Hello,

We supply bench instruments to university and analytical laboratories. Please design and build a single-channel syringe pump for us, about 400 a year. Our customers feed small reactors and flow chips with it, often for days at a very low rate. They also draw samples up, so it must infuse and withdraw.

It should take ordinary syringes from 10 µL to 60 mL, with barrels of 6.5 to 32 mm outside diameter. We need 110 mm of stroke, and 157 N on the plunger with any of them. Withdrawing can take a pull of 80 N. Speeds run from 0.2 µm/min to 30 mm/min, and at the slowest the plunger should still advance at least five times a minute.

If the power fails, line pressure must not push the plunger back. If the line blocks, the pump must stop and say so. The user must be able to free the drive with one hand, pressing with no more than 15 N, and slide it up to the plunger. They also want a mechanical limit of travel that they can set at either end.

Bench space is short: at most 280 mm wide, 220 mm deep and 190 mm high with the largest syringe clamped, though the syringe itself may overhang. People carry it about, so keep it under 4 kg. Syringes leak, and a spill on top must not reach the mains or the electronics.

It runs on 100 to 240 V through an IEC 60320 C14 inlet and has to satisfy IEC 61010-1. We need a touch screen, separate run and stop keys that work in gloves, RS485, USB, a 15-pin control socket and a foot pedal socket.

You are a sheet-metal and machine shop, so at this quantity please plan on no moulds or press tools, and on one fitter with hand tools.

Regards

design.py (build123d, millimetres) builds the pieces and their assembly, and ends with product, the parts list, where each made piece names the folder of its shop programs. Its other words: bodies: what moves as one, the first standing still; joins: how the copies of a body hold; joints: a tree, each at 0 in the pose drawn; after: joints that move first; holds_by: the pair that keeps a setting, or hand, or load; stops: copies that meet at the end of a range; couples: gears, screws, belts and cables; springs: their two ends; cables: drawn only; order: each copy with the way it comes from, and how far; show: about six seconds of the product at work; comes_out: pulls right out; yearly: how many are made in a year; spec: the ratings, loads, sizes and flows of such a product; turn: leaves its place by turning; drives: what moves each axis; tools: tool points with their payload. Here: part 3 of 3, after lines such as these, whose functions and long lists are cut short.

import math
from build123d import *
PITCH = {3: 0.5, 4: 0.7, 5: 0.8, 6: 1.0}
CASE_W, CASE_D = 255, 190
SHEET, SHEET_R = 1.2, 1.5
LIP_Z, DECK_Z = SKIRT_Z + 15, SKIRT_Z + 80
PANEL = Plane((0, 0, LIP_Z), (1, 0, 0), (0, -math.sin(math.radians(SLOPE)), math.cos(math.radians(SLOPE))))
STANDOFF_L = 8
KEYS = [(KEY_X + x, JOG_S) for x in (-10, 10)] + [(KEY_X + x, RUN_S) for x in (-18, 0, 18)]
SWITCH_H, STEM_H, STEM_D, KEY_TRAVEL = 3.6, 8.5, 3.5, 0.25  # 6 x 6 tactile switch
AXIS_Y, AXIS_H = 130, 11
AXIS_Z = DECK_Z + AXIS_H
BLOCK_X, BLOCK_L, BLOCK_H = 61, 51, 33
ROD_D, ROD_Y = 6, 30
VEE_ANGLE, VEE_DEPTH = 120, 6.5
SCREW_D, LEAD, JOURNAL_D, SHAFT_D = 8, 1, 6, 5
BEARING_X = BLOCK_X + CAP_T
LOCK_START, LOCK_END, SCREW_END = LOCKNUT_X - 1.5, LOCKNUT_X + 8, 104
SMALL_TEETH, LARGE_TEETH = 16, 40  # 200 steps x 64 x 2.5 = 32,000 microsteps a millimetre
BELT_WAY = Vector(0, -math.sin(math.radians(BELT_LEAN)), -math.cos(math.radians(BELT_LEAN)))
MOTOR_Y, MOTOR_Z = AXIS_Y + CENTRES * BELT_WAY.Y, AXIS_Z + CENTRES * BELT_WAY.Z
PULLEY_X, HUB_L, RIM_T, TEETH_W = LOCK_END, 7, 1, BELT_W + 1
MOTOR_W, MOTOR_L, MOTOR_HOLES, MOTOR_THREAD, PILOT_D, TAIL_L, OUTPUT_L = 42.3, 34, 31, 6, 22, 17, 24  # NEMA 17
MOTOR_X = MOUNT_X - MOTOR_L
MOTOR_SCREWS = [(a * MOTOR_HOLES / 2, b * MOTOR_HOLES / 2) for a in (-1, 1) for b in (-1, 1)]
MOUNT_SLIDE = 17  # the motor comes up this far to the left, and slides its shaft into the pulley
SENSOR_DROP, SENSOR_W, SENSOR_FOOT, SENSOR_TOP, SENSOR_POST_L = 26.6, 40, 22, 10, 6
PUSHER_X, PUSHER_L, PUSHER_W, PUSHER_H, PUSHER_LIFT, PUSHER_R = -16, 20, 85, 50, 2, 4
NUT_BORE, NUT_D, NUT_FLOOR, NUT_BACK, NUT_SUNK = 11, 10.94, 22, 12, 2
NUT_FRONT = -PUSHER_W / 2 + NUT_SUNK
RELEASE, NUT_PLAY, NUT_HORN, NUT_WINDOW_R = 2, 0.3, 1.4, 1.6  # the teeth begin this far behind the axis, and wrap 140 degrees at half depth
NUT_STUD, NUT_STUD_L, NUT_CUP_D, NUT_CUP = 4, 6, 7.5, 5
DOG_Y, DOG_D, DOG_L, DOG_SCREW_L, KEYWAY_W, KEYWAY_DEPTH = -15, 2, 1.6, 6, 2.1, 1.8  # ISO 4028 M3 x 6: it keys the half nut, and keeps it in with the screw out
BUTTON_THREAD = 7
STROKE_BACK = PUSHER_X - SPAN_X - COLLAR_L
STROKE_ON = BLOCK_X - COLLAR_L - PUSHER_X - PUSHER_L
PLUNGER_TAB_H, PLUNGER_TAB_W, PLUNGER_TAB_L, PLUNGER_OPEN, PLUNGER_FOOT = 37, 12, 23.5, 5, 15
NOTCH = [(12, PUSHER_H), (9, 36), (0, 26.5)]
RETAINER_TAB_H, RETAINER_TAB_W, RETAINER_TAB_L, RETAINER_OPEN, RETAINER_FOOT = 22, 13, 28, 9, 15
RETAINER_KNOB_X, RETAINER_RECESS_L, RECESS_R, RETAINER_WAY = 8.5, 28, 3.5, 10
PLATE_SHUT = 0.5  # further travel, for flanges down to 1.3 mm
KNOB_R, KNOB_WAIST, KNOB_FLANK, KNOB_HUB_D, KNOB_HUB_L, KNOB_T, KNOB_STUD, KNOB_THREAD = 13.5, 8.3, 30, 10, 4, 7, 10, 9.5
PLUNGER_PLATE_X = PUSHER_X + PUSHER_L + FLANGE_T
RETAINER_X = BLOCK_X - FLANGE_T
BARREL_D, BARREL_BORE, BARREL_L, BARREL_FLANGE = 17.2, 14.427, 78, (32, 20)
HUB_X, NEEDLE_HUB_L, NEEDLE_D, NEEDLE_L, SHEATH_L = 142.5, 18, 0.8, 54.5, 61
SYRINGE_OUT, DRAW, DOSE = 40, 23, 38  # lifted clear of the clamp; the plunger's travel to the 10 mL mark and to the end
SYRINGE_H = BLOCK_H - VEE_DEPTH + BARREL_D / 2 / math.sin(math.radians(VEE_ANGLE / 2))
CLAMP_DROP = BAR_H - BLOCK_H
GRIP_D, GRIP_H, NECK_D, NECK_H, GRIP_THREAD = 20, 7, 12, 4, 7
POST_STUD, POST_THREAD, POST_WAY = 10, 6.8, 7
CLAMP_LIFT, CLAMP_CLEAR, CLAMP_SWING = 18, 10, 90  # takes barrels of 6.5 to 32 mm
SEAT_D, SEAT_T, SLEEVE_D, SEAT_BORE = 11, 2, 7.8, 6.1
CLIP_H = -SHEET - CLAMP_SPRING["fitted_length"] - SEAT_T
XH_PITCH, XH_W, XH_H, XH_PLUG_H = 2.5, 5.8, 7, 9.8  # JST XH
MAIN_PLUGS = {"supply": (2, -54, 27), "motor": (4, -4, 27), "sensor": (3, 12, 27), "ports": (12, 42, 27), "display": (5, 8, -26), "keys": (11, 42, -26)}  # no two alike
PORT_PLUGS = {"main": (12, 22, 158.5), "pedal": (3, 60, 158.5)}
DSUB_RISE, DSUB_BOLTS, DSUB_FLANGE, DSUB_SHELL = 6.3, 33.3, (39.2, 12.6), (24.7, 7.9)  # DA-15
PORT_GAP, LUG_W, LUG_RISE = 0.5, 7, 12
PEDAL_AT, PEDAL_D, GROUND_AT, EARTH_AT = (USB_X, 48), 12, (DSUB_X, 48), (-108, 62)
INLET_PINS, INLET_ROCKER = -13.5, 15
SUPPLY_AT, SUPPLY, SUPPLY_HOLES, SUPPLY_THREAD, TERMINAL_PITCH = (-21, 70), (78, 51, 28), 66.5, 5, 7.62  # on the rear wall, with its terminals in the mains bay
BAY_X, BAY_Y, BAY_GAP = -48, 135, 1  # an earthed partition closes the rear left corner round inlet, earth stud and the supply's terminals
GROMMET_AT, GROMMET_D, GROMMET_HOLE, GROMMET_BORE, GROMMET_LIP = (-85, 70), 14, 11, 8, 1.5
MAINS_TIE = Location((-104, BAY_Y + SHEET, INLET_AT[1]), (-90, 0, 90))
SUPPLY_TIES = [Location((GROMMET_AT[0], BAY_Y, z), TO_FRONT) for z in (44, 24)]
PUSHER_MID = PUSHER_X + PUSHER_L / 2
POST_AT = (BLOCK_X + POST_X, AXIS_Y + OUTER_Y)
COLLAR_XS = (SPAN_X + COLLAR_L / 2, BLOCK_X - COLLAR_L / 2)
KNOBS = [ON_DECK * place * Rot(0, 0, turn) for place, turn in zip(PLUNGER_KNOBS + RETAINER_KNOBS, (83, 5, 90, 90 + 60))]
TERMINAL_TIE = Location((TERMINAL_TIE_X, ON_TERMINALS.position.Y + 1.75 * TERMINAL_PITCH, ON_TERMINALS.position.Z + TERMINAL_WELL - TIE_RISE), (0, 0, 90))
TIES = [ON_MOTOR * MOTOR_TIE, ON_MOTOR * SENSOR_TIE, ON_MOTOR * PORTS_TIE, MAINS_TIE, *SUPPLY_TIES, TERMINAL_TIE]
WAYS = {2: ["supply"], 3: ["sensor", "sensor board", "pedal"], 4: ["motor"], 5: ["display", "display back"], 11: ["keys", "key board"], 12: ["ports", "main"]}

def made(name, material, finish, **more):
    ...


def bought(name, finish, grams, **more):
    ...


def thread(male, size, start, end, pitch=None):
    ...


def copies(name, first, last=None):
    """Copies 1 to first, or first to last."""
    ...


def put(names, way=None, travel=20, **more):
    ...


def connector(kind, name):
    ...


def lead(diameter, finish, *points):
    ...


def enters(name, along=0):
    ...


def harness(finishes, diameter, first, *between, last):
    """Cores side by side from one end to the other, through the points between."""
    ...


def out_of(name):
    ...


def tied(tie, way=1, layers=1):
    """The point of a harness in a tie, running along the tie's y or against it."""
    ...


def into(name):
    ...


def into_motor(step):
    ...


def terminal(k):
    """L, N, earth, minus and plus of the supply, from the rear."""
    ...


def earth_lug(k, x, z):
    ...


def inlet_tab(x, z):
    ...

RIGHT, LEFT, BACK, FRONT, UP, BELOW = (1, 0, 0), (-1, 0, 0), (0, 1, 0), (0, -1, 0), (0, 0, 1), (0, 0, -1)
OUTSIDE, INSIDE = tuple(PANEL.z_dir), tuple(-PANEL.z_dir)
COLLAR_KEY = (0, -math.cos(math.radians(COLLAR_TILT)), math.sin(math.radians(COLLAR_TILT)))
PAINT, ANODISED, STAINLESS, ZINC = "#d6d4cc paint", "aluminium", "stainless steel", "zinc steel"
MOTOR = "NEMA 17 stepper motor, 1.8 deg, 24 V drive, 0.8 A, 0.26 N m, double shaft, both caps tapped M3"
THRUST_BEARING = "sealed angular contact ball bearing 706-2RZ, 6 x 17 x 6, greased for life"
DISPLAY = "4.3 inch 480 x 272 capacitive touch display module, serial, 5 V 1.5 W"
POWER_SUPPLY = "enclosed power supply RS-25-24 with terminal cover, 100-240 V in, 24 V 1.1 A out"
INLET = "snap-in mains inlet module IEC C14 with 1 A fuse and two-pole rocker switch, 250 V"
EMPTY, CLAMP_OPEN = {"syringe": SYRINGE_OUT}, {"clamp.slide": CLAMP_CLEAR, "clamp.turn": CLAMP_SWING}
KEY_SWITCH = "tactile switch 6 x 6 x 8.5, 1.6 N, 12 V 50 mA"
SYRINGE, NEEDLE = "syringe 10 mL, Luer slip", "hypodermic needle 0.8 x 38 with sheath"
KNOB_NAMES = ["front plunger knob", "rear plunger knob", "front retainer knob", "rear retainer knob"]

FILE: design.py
MAIN_SOCKETS, PORT_SOCKETS = [connector("Socket", n) for n in MAIN_PLUGS], [connector("Socket", n) for n in PORT_PLUGS]
PORT_PARTS = ["USB socket-1", *copies("RS485 socket", 2), "Network socket-1", "Control socket-1", *copies("Board lug", 2), *PORT_SOCKETS]
COLOURED, NUMBERED = ["red plastic", "yellow plastic", "black plastic", "white plastic", "grey plastic"], ["red plastic"] + ["grey plastic"] * 11
KEY_NAMES = ["fast reverse key", "fast forward key", "start key", "pause key", "stop key"]
KEY_PARTS = copies("Key switch", 5) + copies("Lamp", 4)
CLAMP_PARTS = ["Clamp post-1", "Clamp bar-1", "Clamp knob-1", "Spring seat-1", "Post clip-1"]

product = {
    "name": "Laboratory syringe pump",
    "yearly": 400,
    "pieces": {
        **made("Shell", "steel DC01", PAINT),
        **made("Side panel", "steel DC01", PAINT),
        **made("Base plate", "aluminium 5052-H32", ANODISED),
        **made("Overlay", "PET", "#3b4c69 plastic"),
        **made("Display gasket", "foam", "black foam"),
        **made("Deck gasket", "foam", "black foam"),
        **made("Post wiper", "foam", "black foam"),
        **made("Display bracket", "steel DC01", ZINC),
        **made("Mains partition", "steel DC01", ZINC),
        **made("End block", "aluminium 6061-T6", ANODISED),
        **made("Syringe block", "aluminium 6061-T6", ANODISED),
        **made("Pusher", "aluminium 6061-T6", ANODISED),
        **made("Guide rod", "hardened shaft steel", "chrome"),
        **made("Lead screw", "alloy steel 42CrMo4", "blackened steel", threads=[thread(True, 6, (0, 0, LOCK_START), (0, 0, LOCK_END))]),
        **made("Bearing cap", "structural steel S355", ZINC),
        **made("Bearing spacer", "stainless steel 303", STAINLESS),
        **made("Hand knob", "aluminium 6061-T6", ANODISED),
        **made("Half nut", "phosphor bronze", "bronze", threads=[thread(True, NUT_STUD, (0, 0, NUT_FRONT - NUT_STUD_L), (0, 0, NUT_FRONT - 1.5))]),
        **made("Release button", "stainless steel 303", STAINLESS, threads=[thread(False, NUT_STUD, (0, 0, 0), (0, 0, BUTTON_THREAD))]),
        **made("Nut spring", "stainless steel 304", STAINLESS),
        **made("Stop collar", "stainless steel 303", STAINLESS),
        **made("Plunger plate", "stainless steel 304", STAINLESS),
        **made("Barrel retainer", "stainless steel 304", STAINLESS),
        **made("Clamp bar", "aluminium 6061-T6", ANODISED),
        **made("Clamp knob", "aluminium 6061-T6", ANODISED, threads=[thread(False, 4, (0, 0, 0), (0, 0, GRIP_THREAD))]),
        **made("Clamp post", "stainless steel 303", STAINLESS, threads=[thread(True, 4, (0, 0, POST_STUD - POST_THREAD), (0, 0, POST_STUD))]),
        **made("Clamp spring", "stainless steel 304", STAINLESS),
        **made("Spring seat", "brass C360", "brass"),
        **made("Motor bracket", "steel DC01", ZINC),
        **made("Sensor bracket", "steel DC01", ZINC),
        **made("Disc guard", "steel DC01", ZINC),
        **made("Stall disc", "aluminium 6061-T6", ANODISED),
        **made("Main board", "FR4", "green plastic"),
        **made("Key board", "FR4", "green plastic"),
        **made("Port board", "FR4", "green plastic"),
        **made("Sensor board", "FR4", "green plastic"),
        **{name: {"bought": "ISO7045 M3x6"} for name in ("Base screw", "Sensor bracket screw", "Sensor board screw", "Display screw", "Key board screw", "Main board screw", "Port board screw", "Guard screw", "Partition screw")},
        "Supply screw": {"bought": "ISO7045 M3x5"},
        **{name: {"bought": "CLINCH M3"} for name in ("Shell nut", "Foot nut", "Partition nut")},
        **{name: {"bought": f"STANDOFF M3x{STANDOFF_L}"} for name in ("Panel standoff", "Base standoff")},
        "Sensor standoff": {"bought": f"STANDOFF M3x{SENSOR_POST_L}"},
        "Foot screw": {"bought": "ISO7045 M3x8"},
        **{name: {"bought": "ISO4762 M4x10"} for name in ("Block screw", "Partition bolt")},
        "Bracket screw": {"bought": "ISO4762 M4x14"},
        "Bracket washer": {"bought": "ISO7089 M4"},
        "Motor screw": {"bought": "ISO4762 M3x8"},
        "Motor washer": {"bought": "ISO7089 M3"},
        "Nut stop screw": bought("dog-point set screw ISO 4028 M3 x 6, A2", STAINLESS, 0.2, threads=[thread(True, 3, (0, 0, 0), (0, 0, DOG_L - DOG_SCREW_L))]),
        "Collar screw": {"bought": "ISO4762 M3x10", "finish": STAINLESS},
        "Cap screw": {"bought": "ISO10642 M3x10"},
        "Rod screw": {"bought": "ISO4026 M4x6"},
        "Hub screw": {"bought": "ISO4026 M3x4"},
        "Locknut": {"bought": "ISO7040 M6"},
        "Earth stud": {"bought": "STUD M4x12"},
        "Earth nut": {"bought": "ISO4032 M4"},
        "Post clip": {"bought": "DIN6799 5"},
        "End bearing inner ring": {"bought": "BEARING 686"},
        "End bearing outer ring": {"bought": "BEARING 686"},
        "Thrust bearing inner ring": bought(THRUST_BEARING, "steel", 2),
        "Thrust bearing outer ring": bought(THRUST_BEARING, "steel", 4),
        "Guide bush": bought("flanged sintered bronze bush 6 x 8 x 4, flange 10 x 1", "bronze", 0.8, material="sintered bronze"),
        "Screw steady": bought("flanged plain bearing bush 8 x 10 x 4, flange 12 x 1, black acetal", "black plastic", 0.2, material="acetal (POM)"),
        "Bearing shim": bought("bearing shim ring 13 x 17 x 0.5", "steel", 0.4),
        "Grommet": bought("open rubber grommet, 8 mm bore, for an 11 mm hole", "black rubber", 0.4, material="rubber"),
        "Cable tie": bought("nylon cable tie 2.5 x 100", "white plastic", 0.2, material="PA6"),
        "Foot": bought("screw-on rubber foot 16 x 7 with moulded-in washer", "light grey rubber", 1.5, material="rubber"),
        "Lobed knob": bought("three-lobed knob 25 mm with M4 x 10 stud", "black plastic", 5, threads=[thread(True, 4, (0, 0, 0), (0, 0, -KNOB_STUD))]),
        "Warning label": bought("self-adhesive warning triangle 16 mm", "#d8bd3a plastic", 0.1),
        "Stepper motor": bought(MOTOR, "blackened steel", 170, threads=[thread(False, 3, (x, y, a), (x, y, b)) for x, y in MOTOR_SCREWS for a, b in ((0, MOTOR_THREAD), (MOTOR_L, MOTOR_L - MOTOR_THREAD))]),
        "Motor rotor": bought(MOTOR, "steel", 55),
        "Screw pulley": bought("2GT timing pulley for a 9 mm belt, 40 teeth, 5 mm bore, no flanges", ANODISED, 15, threads=[thread(False, 3, (SHAFT_D / 2, 0, HUB_L / 2), (8, 0, HUB_L / 2))]),
        "Motor pulley": bought("2GT timing pulley for a 9 mm belt, 16 teeth, 5 mm bore", ANODISED, 4, threads=[thread(False, 3, (SHAFT_D / 2, 0, HUB_L / 2), (6.5, 0, HUB_L / 2))]),
        "Belt": bought("toothed belt 150-2GT-9", "black rubber", 2, material="rubber"),
        "Fork sensor": bought("slotted optical sensor ITR9608-F", "black plastic", 0.8),
        "Touch display": bought(DISPLAY, "#1d232b plastic", 85),
        "Display screen": bought(DISPLAY, "#3a66b0 plastic", 20),
        "Key switch": bought(KEY_SWITCH, "black plastic", 0.3),
        "Key stem": bought(KEY_SWITCH, "black plastic", 0.1),
        "Lamp": bought("3 mm LED, 2 V 5 mA", "#e9edf0 plastic", 0.2),
        "Lamp lens": bought("panel light pipe 3 mm, frosted polycarbonate", "#e9edf0 plastic", 0.1, material="PC"),
        "Power supply": bought(POWER_SUPPLY, ANODISED, 200,
                               threads=[thread(False, 3, (x, -SUPPLY[1] / 2, SUPPLY[2] / 2), (x, SUPPLY_THREAD - SUPPLY[1] / 2, SUPPLY[2] / 2)) for x in (-SUPPLY_HOLES / 2, SUPPLY_HOLES / 2)]),
        "Terminal cover": bought(POWER_SUPPLY, "clear", 0.7, material="PC V0"),
        "Mains inlet": bought(INLET, "black plastic", 24),
        "Mains switch": bought(INLET, "red plastic", 1),
        "Earth washer": bought("serrated lock washer DIN 6798 A 4.3", ZINC, 0.2),
        "Earth lug": bought("crimp ring terminal M4", "tin", 0.6),
        "Ground post": bought("earthing post with M4 stud", "nickel", 3, threads=[thread(True, 4, (0, 0, 0), (0, 0, -7))]),
        "Pedal socket": bought("circular panel socket GX12, 2 pins", "nickel", 6, threads=[thread(True, PEDAL_D, (0, 0, 0), (0, 0, -8), 1)]),
        "Pedal socket nut": bought("panel nut M12 x 1", "nickel", 1.5, threads=[thread(False, PEDAL_D, (0, 0, 0), (0, 0, 2.5), 1)]),
        "USB socket": bought("USB type B socket, right angle", "nickel", 4),
        "RS485 socket": bought("IEEE 1394 6-pin socket, upright", "nickel", 3),
        "Network socket": bought("RJ45 socket, right angle", "black plastic", 3),
        "Control socket": bought("DA-15 socket, right angle", "nickel", 12, threads=[thread(False, 3, (x, 0, 0), (x, 0, -4)) for x in (-DSUB_BOLTS / 2, DSUB_BOLTS / 2)]),
        "Jack screw": bought("D-sub jack screw M3", "nickel", 0.8, threads=[thread(True, 3, (0, 0, 0), (0, 0, -5))]),
        "Board lug": bought("solder-in right-angle board mount M3", "tin", 5, threads=[thread(False, 3, (0, 0, LUG_RISE), (0, -LUG_W, LUG_RISE))]),
        **{f"{kind} {n}-way": bought(f"JST XH {n}-way connector", "white plastic", 0.1 * n) for n in WAYS for kind in ("Socket", "Plug")},
        "Syringe barrel": bought(SYRINGE, "clear", 4, prop=True),
        "Syringe plunger": bought(SYRINGE, "#e6e6ec plastic", 3, prop=True),
        "Syringe piston": bought(SYRINGE, "#12b0a6 plastic", 1, prop=True),
        "Needle hub": bought(NEEDLE, "#7fd4c8 plastic", 0.3, prop=True),
        "Needle": bought(NEEDLE, STAINLESS, 0.1, prop=True),
        "Needle sheath": bought(NEEDLE, "clear", 0.6, prop=True),
    },
    "bodies": {
        "frame": [],
        "pusher": ["Pusher-1", *copies("Guide bush", 4), *copies("Screw steady", 2), "Warning label-1", "Nut spring-1", "Nut stop screw-1"],
        "screw": ["Lead screw-1", "End bearing inner ring-1", *copies("Thrust bearing inner ring", 2), "Bearing spacer-1", "Locknut-1", "Screw pulley-1", "Hub screw-1", "Hand knob-1", "Hub screw-4"],
        "rotor": ["Motor rotor-1", "Motor pulley-1", "Hub screw-2", "Stall disc-1", "Hub screw-3"],
        "half nut": ["Half nut-1", "Release button-1"],
        "plunger plate": ["Plunger plate-1"],
        "retainer": ["Barrel retainer-1"],
        "clamp": CLAMP_PARTS,
        "syringe": ["Syringe barrel-1", "Needle hub-1", "Needle-1", "Needle sheath-1"],
        "plunger": ["Syringe plunger-1", "Syringe piston-1"],
        "left collar": ["Stop collar-1", "Collar screw-1"],
        "right collar": ["Stop collar-2", "Collar screw-2"],
        **{name: [f"Lobed knob-{k}"] for k, name in enumerate(KNOB_NAMES, 1)},
        **{name: [f"Key stem-{k}"] for k, name in enumerate(KEY_NAMES, 1)},
    },

    # Set screws, cap screws of the bearing, motor screws, release button and clamp knob go in with thread locker; on the bracket screws it also seals their through holes.
    # The bearing cap's screws take 1 N m. The lead screw's thread gets lithium grease with PTFE, NLGI 2, at assembly and every 100 running hours.
    "joins": [
        *[[name, "Shell-1", "weld"] for name in copies("Side panel", 2)],  # TIG, ground flush
        *[[name, "Shell-1", "press"] for name in copies("Shell nut", 6) + copies("Panel standoff", 8) + ["Earth stud-1"]],
        *[[name, "Base plate-1", "press"] for name in copies("Foot nut", 4) + copies("Base standoff", 4)],
        *[[name, "Sensor bracket-1", "press"] for name in copies("Sensor standoff", 2)],
        *[[name, "Pusher-1", "press"] for name in copies("Guide bush", 4) + copies("Screw steady", 2)],
        ["Partition nut-1", "Mains partition-1", "press"],
        *[[name, sheet, "tie"] for name, sheet in zip(copies("Cable tie", 6), ["Disc guard-1"] * 2 + ["Sensor bracket-1"] + ["Mains partition-1"] * 3)],
        ["End bearing outer ring-1", "End block-1", "press"],
        ["Overlay-1", "Shell-1", "glue"],  # the adhesive stops 2 mm short of each row of keys, so that a key closes its switch at about 4 N
        *[[name, "Overlay-1", "glue"] for name in copies("Lamp lens", 4)],  # bedded in clear silicone, against spills
        ["Warning label-1", "Pusher-1", "glue"],
        ["Mains inlet-1", "Shell-1", "snap"],
        ["Needle hub-1", "Syringe barrel-1", "press"],
        *[[name, "Main board-1", "solder"] for name in MAIN_SOCKETS],
        *[[name, "Port board-1", "solder"] for name in PORT_PARTS],
        *[[name, "Key board-1", "solder"] for name in [*KEY_PARTS, connector("Socket", "key board")]],
        *[[name, "Sensor board-1", "solder"] for name in ("Fork sensor-1", connector("Socket", "sensor board"))],
        [connector("Socket", "display back"), "Touch display-1", "solder"],
    ],
    "joints": [
        # the whole stroke is free when the pump is empty; a syringe ends it where its piston bottoms
        {"name": "pusher", "type": "slide", "on": "frame", "moves": "pusher", "at": [PUSHER_MID, AXIS_Y - ROD_Y, AXIS_Z], "axis": RIGHT, "range": [-STROKE_BACK, STROKE_ON], "after": EMPTY},
        {"name": "screw", "type": "hinge", "on": "frame", "moves": "screw", "at": [BEARING_X, AXIS_Y, AXIS_Z], "axis": RIGHT},
        {"name": "rotor", "type": "hinge", "on": "frame", "moves": "rotor", "at": [MOTOR_X, MOTOR_Y, MOTOR_Z], "axis": RIGHT},
        {"name": "release", "type": "slide", "on": "pusher", "moves": "half nut", "at": [PUSHER_MID, AXIS_Y, AXIS_Z], "axis": BACK, "range": [0, RELEASE]},
        *[{"name": name, "type": "screw", "on": on, "moves": name, "at": list(place.position), "axis": list(Plane(place).z_dir), "pitch": PITCH[4], "range": [0, 12 * 360], "comes_out": True}
          for name, place, on in zip(KNOB_NAMES, KNOBS, ("pusher", "pusher", "frame", "frame"))],
        {"name": "plunger plate", "type": "slide", "on": "pusher", "moves": "plunger plate", "at": [PUSHER_MID, AXIS_Y, DECK_Z + PLUNGER_TAB_H], "axis": RIGHT, "range": [-PLATE_SHUT, PLUNGER_OPEN],
         "after": {**EMPTY, **dict.fromkeys(KNOB_NAMES[:2], 360)}, "holds_by": ["Lobed knob-1", "Plunger plate-1"]},
        {"name": "retainer", "type": "slide", "on": "frame", "moves": "retainer", "at": [BLOCK_X + RETAINER_KNOB_X, AXIS_Y, DECK_Z + RETAINER_TAB_H], "axis": LEFT, "range": [-PLATE_SHUT, RETAINER_OPEN],
         "after": {**EMPTY, **dict.fromkeys(KNOB_NAMES[2:], 360)}, "holds_by": ["Lobed knob-3", "Barrel retainer-1"]},
        {"name": "clamp", "type": "turn-slide", "on": "frame", "moves": "clamp", "at": [*POST_AT, DECK_Z + BLOCK_H], "axis": UP, "range": {"slide": [-CLAMP_DROP, CLAMP_LIFT], "turn": [-180, 180]}, "after": EMPTY},
        # lifted out by hand; in use the sprung clamp and the retainer hold it
        {"name": "syringe", "type": "slide", "on": "frame", "moves": "syringe", "at": [BLOCK_X, AXIS_Y, DECK_Z + SYRINGE_H], "axis": UP, "range": [0, SYRINGE_OUT], "comes_out": True, "after": CLAMP_OPEN, "holds_by": "hand"},
        {"name": "plunger", "type": "slide", "on": "syringe", "moves": "plunger", "at": [BLOCK_X + BLOCK_L, AXIS_Y, DECK_Z + SYRINGE_H], "axis": RIGHT, "range": [-DRAW, DOSE], "after": EMPTY},
        # a collar slides only while its clamp screw is slack
        {"name": "left collar", "type": "slide", "on": "frame", "moves": "left collar", "at": [COLLAR_XS[0], AXIS_Y - ROD_Y, AXIS_Z], "axis": RIGHT, "range": [0, STROKE_BACK], "holds_by": ["Stop collar-1", "Guide rod-1"]},
        {"name": "right collar", "type": "slide", "on": "frame", "moves": "right collar", "at": [COLLAR_XS[1], AXIS_Y - ROD_Y, AXIS_Z], "axis": LEFT, "range": [0, STROKE_ON], "holds_by": ["Stop collar-2", "Guide rod-1"]},
        # pressed through the overlay, whose embossed keys flex
        *[{"name": name, "type": "slide", "on": "frame", "moves": name, "at": list(PANEL.from_local_coords(at)), "axis": INSIDE, "range": [0, KEY_TRAVEL]} for name, at in zip(KEY_NAMES, KEYS)],
    ],
    "stops": [
        {"joint": "pusher", "at": -STROKE_BACK, "between": ["Guide bush-1", "Stop collar-1"]},
        {"joint": "pusher", "at": STROKE_ON, "between": ["Guide bush-3", "Stop collar-2"]},
        {"joint": "release", "at": 0, "between": ["Half nut-1", "Lead screw-1"]},
        {"joint": "release", "at": RELEASE, "between": ["Release button-1", "Pusher-1"]},
        {"joint": "plunger plate", "at": -PLATE_SHUT, "between": ["Plunger plate-1", "Lobed knob-1"]},
        {"joint": "plunger plate", "at": PLUNGER_OPEN, "between": ["Plunger plate-1", "Lobed knob-1"]},
        {"joint": "retainer", "at": -PLATE_SHUT, "between": ["Barrel retainer-1", "Lobed knob-3"]},
        {"joint": "retainer", "at": RETAINER_OPEN, "between": ["Barrel retainer-1", "Lobed knob-3"]},
        {"joint": "clamp.slide", "at": -CLAMP_DROP, "between": ["Clamp bar-1", "Syringe block-1"]},
        {"joint": "clamp.slide", "at": CLAMP_LIFT, "between": ["Spring seat-1", "Shell-1"]},
        {"joint": "syringe", "at": 0, "between": ["Syringe barrel-1", "Syringe block-1"]},
        {"joint": "left collar", "at": 0, "between": ["Stop collar-1", "End block-1"]},
        {"joint": "left collar", "at": STROKE_BACK, "between": ["Stop collar-1", "Guide bush-1"]},
        {"joint": "right collar", "at": 0, "between": ["Stop collar-2", "Syringe block-1"]},
        {"joint": "right collar", "at": STROKE_ON, "between": ["Stop collar-2", "Guide bush-3"]},
    ],
    "couples": [
        {"follows": "screw", "drive": "pusher", "ratio": -360 / LEAD, "between": ["Lead screw-1", "Half nut-1"]},  # with the button pressed the pusher slides free
        {"follows": "rotor", "drive": "screw", "ratio": LARGE_TEETH / SMALL_TEETH, "between": ["Motor pulley-1", "Screw pulley-1"], "belt": "Belt-1"},
    ],
    "springs": [
        {"copy": "Nut spring-1", "from": ["half nut", [PUSHER_MID, AXIS_Y + NUT_BACK - NUT_CUP, AXIS_Z]], "to": ["pusher", [PUSHER_MID, AXIS_Y + NUT_FLOOR, AXIS_Z]]},
        {"copy": "Clamp spring-1", "from": ["clamp", [*POST_AT, DECK_Z + CLIP_H + SEAT_T]], "to": ["frame", [*POST_AT, DECK_Z - SHEET]]},
    ],
    # Forces at the nut. 157 N at the plunger takes 200 to 330 N there, by the bushes' friction and the barrel's size; 330 N is 0.25 N m on the screw and 0.104 N m at the motor.
    # At the capped current the motor gives 0.183 N m, less 0.012 of detent: 1.6 times that need, and 1.3 times with a dry thread. 30 mm/min is 75 rpm.
    # It stalls at 540 N, with 34 N of pull in a belt that bears 39.
    "drives": [{"joint": "pusher", "by": ["Stepper motor-1", "Motor rotor-1"], "rated": 360, "peak": 540, "speed": 0.5, "brake": False}],
    "tools": [{"on": "Pusher-1", "at": [PUSHER_X + PUSHER_L, AXIS_Y, DECK_Z + SYRINGE_H], "payload_kg": 0.1}],
    # Rails: mains 100-240 V, fused at 1 A and switched in the inlet, to the supply beside it; earth from the inlet to the stud, and on to the supply.
    #        24 V 1.1 A from the supply to main board J1, 2-way; 5 V 1 A from U1; 3.3 V 0.3 A from U2.
    # Motor: driver U4 (TMC2209, 2 A, 64 microsteps), J2, 4-way (3 A). The current sets the thrust, and is capped at 0.56 A rms a phase.
    # Stall sensor: 3.3 V, J3, 3-way. Display: 5 V and serial line, J4, 5-way. Keys and lamps: J5, 11-way. Ports and pedal: J6, 12-way.
    # Stop: on the stop key, the external input or a stall, controller U3 disables the driver; the rocker cuts all power.
    #       After a stall it first backs the pusher off until the nut is unloaded, so that the release button frees it.
    # Mains stays behind the partition, tied near both ends; only the 24 V pair leaves the bay, through the grommet.
    # With the case on its side, the base swings open square about its front edge for plugging. The loops for that begin at ties, and lie away from belt and disc.
    # The supply's leads are screwed on at the bench. Their sleeved push-on crimps at the inlet's tabs, and the motor's plug, are left out
    "cables": [
        *harness(["brown plastic", "blue plastic"], 2.2, lambda step: (inlet_tab(INLET_ROCKER, 12 * step), FRONT), ((-93, 144, 37), (-0.6, -1, 0), UP), (*tied(MAINS_TIE)[:2], UP), ((-115, 145, 42), (-0.2, 1, 0.8), (1, -0.6, 1)),
                 ((-113, 158, 66), (0.4, 0.7, 1), (1, -1, 0.3)), ((-99, 174, 73), (1, 0.5, -0.1), (0.5, -1, 0)), tied(TERMINAL_TIE, -1), last=lambda step: (terminal(step + 0.5), RIGHT)),
        lead(2.2, "green plastic", (inlet_tab(INLET_PINS, 0), FRONT), ((-65, 152, 47), (-0.5, 0, 1)), ((-74, 163, 57), (-0.4, 1, 0.2)), ((-84, 183, 60), (-0.8, 1, 0.2)), (earth_lug(0, 12, 0), LEFT)),
        lead(2.2, "green plastic", (earth_lug(1, 0, -12), BELOW), ((-108, 174, 39), FRONT), ((-104, 161, 52), (0.5, -0.2, 1)), ((-84, 163, 69), (1, 0, 0.1)), (terminal(2), RIGHT)),
        *harness(["black plastic", "red plastic"], 1.8, lambda step: (terminal(step + 3.5), LEFT), ((-82, 146, 70), (-0.7, -1, 0), (1, -0.7, 0)), ((GROMMET_AT[0], BAY_Y, GROMMET_AT[1]), FRONT, RIGHT),
                 ((GROMMET_AT[0], 126, 61), BELOW, RIGHT), *[(at, BELOW, RIGHT) for at, *_ in map(tied, SUPPLY_TIES)], ((-88, 123, 13), (-0.5, -1, 0), (1, -0.5, 0)), ((-108, 88, 12), FRONT, RIGHT),
                 ((-90, 54, 14), (1, -0.2, 0.1), BACK), ((-66, 70, 27), (0.8, 0.6, 0.6), (-0.6, 0.8, 0)), ((-49, 82, 36), (1, 0.2, 0), BACK), last=lambda step: enters("supply", -step * XH_PITCH)),
        *harness(COLOURED[:4], 1.3, out_of("motor"), ((4, 83, 42), (-1, 0, 0.7), (1, 1, 1)), ((-38, 84, 45), LEFT, BACK), ((-55, 88, 56), UP, BACK), ((-36, 92, 66), RIGHT, BACK), ((8, 93, 58), (1, 0, -0.1), (0, 1, -1)),
                 (*tied(TIES[0], -1)[:2], BELOW), ((37, 87, MOTOR_Z), FRONT, BELOW), ((43, 81, MOTOR_Z), RIGHT, BELOW), last=into_motor),
        *harness(COLOURED[:3], 1.1, out_of("sensor"), ((19, 90, 36), (-1, 0.5, 0), (0.5, 1, 0)), ((-28, 102, 34), LEFT, BACK), ((-50, 108, 52), UP, BACK), ((-28, 112, 73), RIGHT, BACK), ((11, MOTOR_Y, 74), RIGHT, BACK),
                 (tied(TIES[1])[0], BELOW, BACK), last=into("sensor board")),
        *harness(COLOURED, 1.1, out_of("display"), ((23, 44, 32), BACK, RIGHT), ((14, 62, 33), (-1, 1, 0), (1, 1, 0)), ((3, 68, 42), UP, BACK), ((18, 72, 50), RIGHT, BACK), ((32, 63, 39), (0, -1, -0.3), RIGHT), last=into("display back")),
        *harness(NUMBERED[:11], 1, out_of("keys"), ((57, 42, 33), (0, 1, 0.3), RIGHT), ((61, 58, 43), (0.3, 1, 0.7), RIGHT), ((68, 70, 47), (0.5, 1, 0), RIGHT), ((76, 78, 38), (0.4, 0, -1), RIGHT),
                 ((82, 68, 29), (0.3, -1, 0), RIGHT), ((84, 54, 30), FRONT, RIGHT), last=into("key board")),
        *harness(NUMBERED, 1, out_of("ports"), ((57, 90, 33), BACK, RIGHT), ((57, 101, 26), (0, 1, -1), RIGHT), ((44, 116, 15), (-1, 0.6, 0), (0.6, 1, 0)), ((0, 124, 14), LEFT, BACK), ((-19, 110, 14), FRONT, LEFT),
                 ((-2, 97, 16), RIGHT, FRONT), ((24, 100, 24), (0.7, 1, 0.5), (1, -0.7, 0), 2), (tied(TIES[2])[0], BACK, RIGHT, 2), ((23, 139, 25), BACK, RIGHT), ((22, 146, 31), UP, RIGHT), ((22, 152, 37), BACK, RIGHT), last=into("main")),
        *[lead(1.1, finish, ((PEDAL_AT[0] + 2 * step, CASE_D - 12, PEDAL_AT[1]), FRONT), enters("pedal", step * XH_PITCH)) for step, finish in ((-1, "red plastic"), (1, "black plastic"))],
    ],
    "order": [
        put("Shell-1"), put("Side panel-1", LEFT), put("Side panel-2", RIGHT),
        put(copies("Shell nut", 3), path=[[0, 0, 3], [0, 15, 0], [0, 0, -20]]), put(copies("Shell nut", 4, 6), path=[[0, 0, 3], [0, -15, 0], [0, 0, -20]]),
        put(copies("Panel standoff", 8), OUTSIDE), put("Earth stud-1", BACK),
        put("Display gasket-1", INSIDE),
        {"group": "display", "steps": [put(["Touch display-1", "Display screen-1"]), put(connector("Socket", "display back"), INSIDE)]},
        put("@display", INSIDE, 12), put("Display bracket-1", INSIDE, 12), put(copies("Display screw", 4), INSIDE, 8),
        {"group": "keys", "steps": [put("Key board-1"), put(KEY_PARTS + copies("Key stem", 5), OUTSIDE), put(connector("Socket", "key board"), INSIDE)]},
        put("@keys", INSIDE, 12), put(copies("Key board screw", 4), INSIDE, 8), put("Overlay-1", OUTSIDE), put(copies("Lamp lens", 4), OUTSIDE),
        {"group": "carriage", "steps": [
            put("Pusher-1"), put([*copies("Guide bush", 2), "Screw steady-1"], LEFT), put([*copies("Guide bush", 3, 4), "Screw steady-2"], RIGHT),
            put("Nut spring-1", FRONT, 70), put("Half nut-1", FRONT, 60), put("Nut stop screw-1", LEFT), put("Release button-1", FRONT), put("Warning label-1", UP)]},
        {"group": "spindle", "steps": [
            put("Lead screw-1"), put("Bearing cap-1", RIGHT, 50),
            put(["Thrust bearing inner ring-1", "Thrust bearing outer ring-1"], RIGHT, 45), put(["Thrust bearing inner ring-2", "Thrust bearing outer ring-2"], RIGHT, 45),
            put("Bearing spacer-1", RIGHT, 35), put("Locknut-1", RIGHT, 30)]},
        {"group": "end", "steps": [put("End block-1"), put(["End bearing outer ring-1", "End bearing inner ring-1"], RIGHT)]},
        {"group": "fixed end", "steps": [
            put("Syringe block-1"), put(["Deck gasket-1", "Post wiper-1"], BELOW), put("Bearing shim-1", LEFT),
            {"group": "belt", "steps": [put("Screw pulley-1"), put("Belt-1", RIGHT)]},  # on the bench, with the pocket open to view
            put("@belt", BELOW, 30), put("@spindle", LEFT, 50), put(copies("Cap screw", 2), LEFT), put("Hub screw-1", BELOW),
            put(copies("Guide rod", 2), LEFT), put(copies("Rod screw", 3, 4), BELOW),
            put("Stop collar-2", LEFT, 175), put("Collar screw-2", COLLAR_KEY)]},
        {"group": "drive", "steps": [  # the button is held in while the screw enters
            put("@carriage"), put("@fixed end", RIGHT, 135, aside=dict.fromkeys(["Half nut-1", "Release button-1"], [0, RELEASE, 0])), put("Stop collar-1", LEFT, 30), put("Collar screw-1", COLLAR_KEY),
            put("@end", LEFT, 35), put(copies("Rod screw", 2), BELOW), put("Hand knob-1", LEFT), put("Hub screw-4", BELOW)]},
        # the rod screws are locked with both blocks clamped to a flat plate; the belt's loop goes through the deck's slot ahead of the drive
        put("@drive", path=[[0, 0, 3], list(BELT_WAY * -60)]), put(copies("Block screw", 4), BELOW),
        put("Ground post-1", BACK), put("Earth washer-2", path=[[0, -20, 0], [0, 0, -50]]), put("Earth nut-3", path=[[0, -20, 0], [0, 0, -50]]), put("Pedal socket-1", BACK), put("Pedal socket nut-1", path=[[0, -16, 0], [0, 0, -50]]),
        put(["Power supply-1", "Terminal cover-1"], path=[[0, -16, 0], [0, 0, -90]]), put(copies("Supply screw", 2), BACK),
        put(["Mains inlet-1", "Mains switch-1"], BACK, 35), put("Earth washer-1", FRONT), put("Earth lug-1", FRONT), put("Earth nut-1", FRONT), put("Earth lug-2", FRONT), put("Earth nut-2", FRONT),
        put("Cable tie-7", in_place="tied"),
        {"group": "partition", "steps": [put("Mains partition-1"), put("Partition nut-1", FRONT), put("Grommet-1", FRONT)]},
        put("@partition", path=[[0, -14, 0], [0, 0, -90]]), put("Partition screw-1", BACK), put("Partition bolt-1", BELOW), put(copies("Cable tie", 4, 6), in_place="tied"),
        {"group": "sensor", "steps": [
            put("Sensor bracket-1"), put(copies("Sensor standoff", 2), BELOW),
            {"group": "sensor board", "steps": [put("Sensor board-1"), put(["Fork sensor-1", connector("Socket", "sensor board")], UP)]},
            put("@sensor board", UP), put(copies("Sensor board screw", 2), UP), put(connector("Plug", "sensor board"), UP)]},
        {"group": "motor", "steps": [
            put(["Stepper motor-1", "Motor rotor-1"]), put("Motor bracket-1", RIGHT, 30), put(copies("Motor washer", 4), RIGHT), put(copies("Motor screw", 4), RIGHT),
            put("Stall disc-1", LEFT), put("Hub screw-3", BELOW), put("@sensor", BELOW), put(copies("Sensor bracket screw", 2), LEFT, 8),
            put("Disc guard-1", UP, 45), put(copies("Guard screw", 2), LEFT, 30), put(copies("Cable tie", 2), in_place="tied")]},
        # the small pulley is laid in the hanging loop, in plain view, and the motor's shaft slid into it; the bracket is drawn forward to tension the belt, and screwed fast from below
        put("Motor pulley-1", path=[list(BELT_WAY * -16), [-22, 0, 0], [0, 0, -80]]), put("@motor", path=[[-MOUNT_SLIDE, 0, 0], [0, -4, 0], [0, 0, -100]]),
        put(copies("Bracket washer", 2), BELOW, 85), put(copies("Bracket screw", 2), BELOW, 95), put("Hub screw-2", BELOW),
        {"group": "clamp", "steps": [put("Clamp post-1"), put("Clamp bar-1", UP), put("Clamp knob-1", UP)]},
        put("@clamp", UP, 90), put("Clamp spring-1", BELOW, 55), put("Spring seat-1", BELOW, 40), put("Post clip-1", LEFT, 12),
        {"group": "ports", "steps": [put("Port board-1"), put(PORT_PARTS, UP), put([connector("Plug", n) for n in PORT_PLUGS], UP)]},
        put("@ports", path=[[0, -19.5, 0], [0, 0, -40]]), put(copies("Port board screw", 2) + copies("Jack screw", 2), BACK), put("Cable tie-3", in_place="tied"),
        put([connector("Plug", "display back"), connector("Plug", "key board")], INSIDE, 8),
        {"group": "base", "steps": [
            put("Base plate-1"), put(copies("Foot nut", 4), UP), put(copies("Base standoff", 4), BELOW), put(copies("Foot", 4), BELOW), put(copies("Foot screw", 4), BELOW),
            {"group": "main board", "steps": [put("Main board-1"), put(MAIN_SOCKETS, UP)]},
            put("@main board", UP), put(copies("Main board screw", 4), UP), put([connector("Plug", n) for n in MAIN_PLUGS], UP)]},
        put("@base", BELOW, 40), put(copies("Base screw", 6), BELOW),
        put("Plunger plate-1", path=[[24, 0, 0], [0, 0, 45]]), put("Barrel retainer-1", path=[[-26, 0, 0], [0, 0, 45]]),
        put(["Lobed knob-1", "Lobed knob-3"], FRONT), put(["Lobed knob-2", "Lobed knob-4"], BACK),
        {"group": "syringe", "steps": [put(["Syringe barrel-1", "Syringe plunger-1", "Syringe piston-1"]), put(["Needle hub-1", "Needle-1", "Needle sheath-1"], RIGHT)]},
        put("@syringe", path=[[0, 0, CLAMP_LIFT - 1], [4, 0, 0], [0, -70, 0]], aside=dict.fromkeys(CLAMP_PARTS, [0, 0, CLAMP_LIFT])),  # under the lifted clamp
    ],
    "show": [
        {"move": {"clamp.slide": CLAMP_CLEAR}, "seconds": 0.3},
        {"move": {"clamp.turn": CLAMP_SWING}, "seconds": 0.4},
        {"move": {"syringe": 25, "release": RELEASE}, "seconds": 0.4},
        {"move": {"syringe": 0, "release": 0}, "seconds": 0.4},
        {"move": {"clamp.turn": 0}, "seconds": 0.4},
        {"move": {"clamp.slide": 0}, "seconds": 0.3},
        {"light": True, "seconds": 0.2},
        {"move": {"pusher": -20, "plunger": -20}, "seconds": 1.1, "steady": True},
        {"move": {"pusher": 37, "plunger": 37}, "seconds": 2.8, "steady": True},
    ],
    "spec": {
        # the case is 255 wide, but the syringe overhangs it
        "size": [None, 215, None], "grams": 3200, "volts": 230, "watts": 20,
        "flows": [{"of": "water", "bar": 9.6, "in": [RETAINER_X + BARREL_L - 10, AXIS_Y, DECK_Z + SYRINGE_H], "out": [HUB_X + NEEDLE_L - 5, AXIS_Y, DECK_Z + SYRINGE_H], "bore": 0.5}],
        "loads": [{"on": "Pusher-1", "newtons": 157, "way": LEFT, "at": [PUSHER_X + PUSHER_L, AXIS_Y, DECK_Z + SYRINGE_H]},
                  # withdrawing: full vacuum and seal friction in a 60 mL syringe
                  {"on": "Plunger plate-1", "newtons": 80, "way": RIGHT, "at": [PLUNGER_PLATE_X, AXIS_Y, DECK_Z + NOTCH[-1][1]]},
                  {"on": "Barrel retainer-1", "newtons": 80, "way": LEFT, "at": [RETAINER_X, AXIS_Y, DECK_Z + BLOCK_H - VEE_DEPTH]}],
    },
}
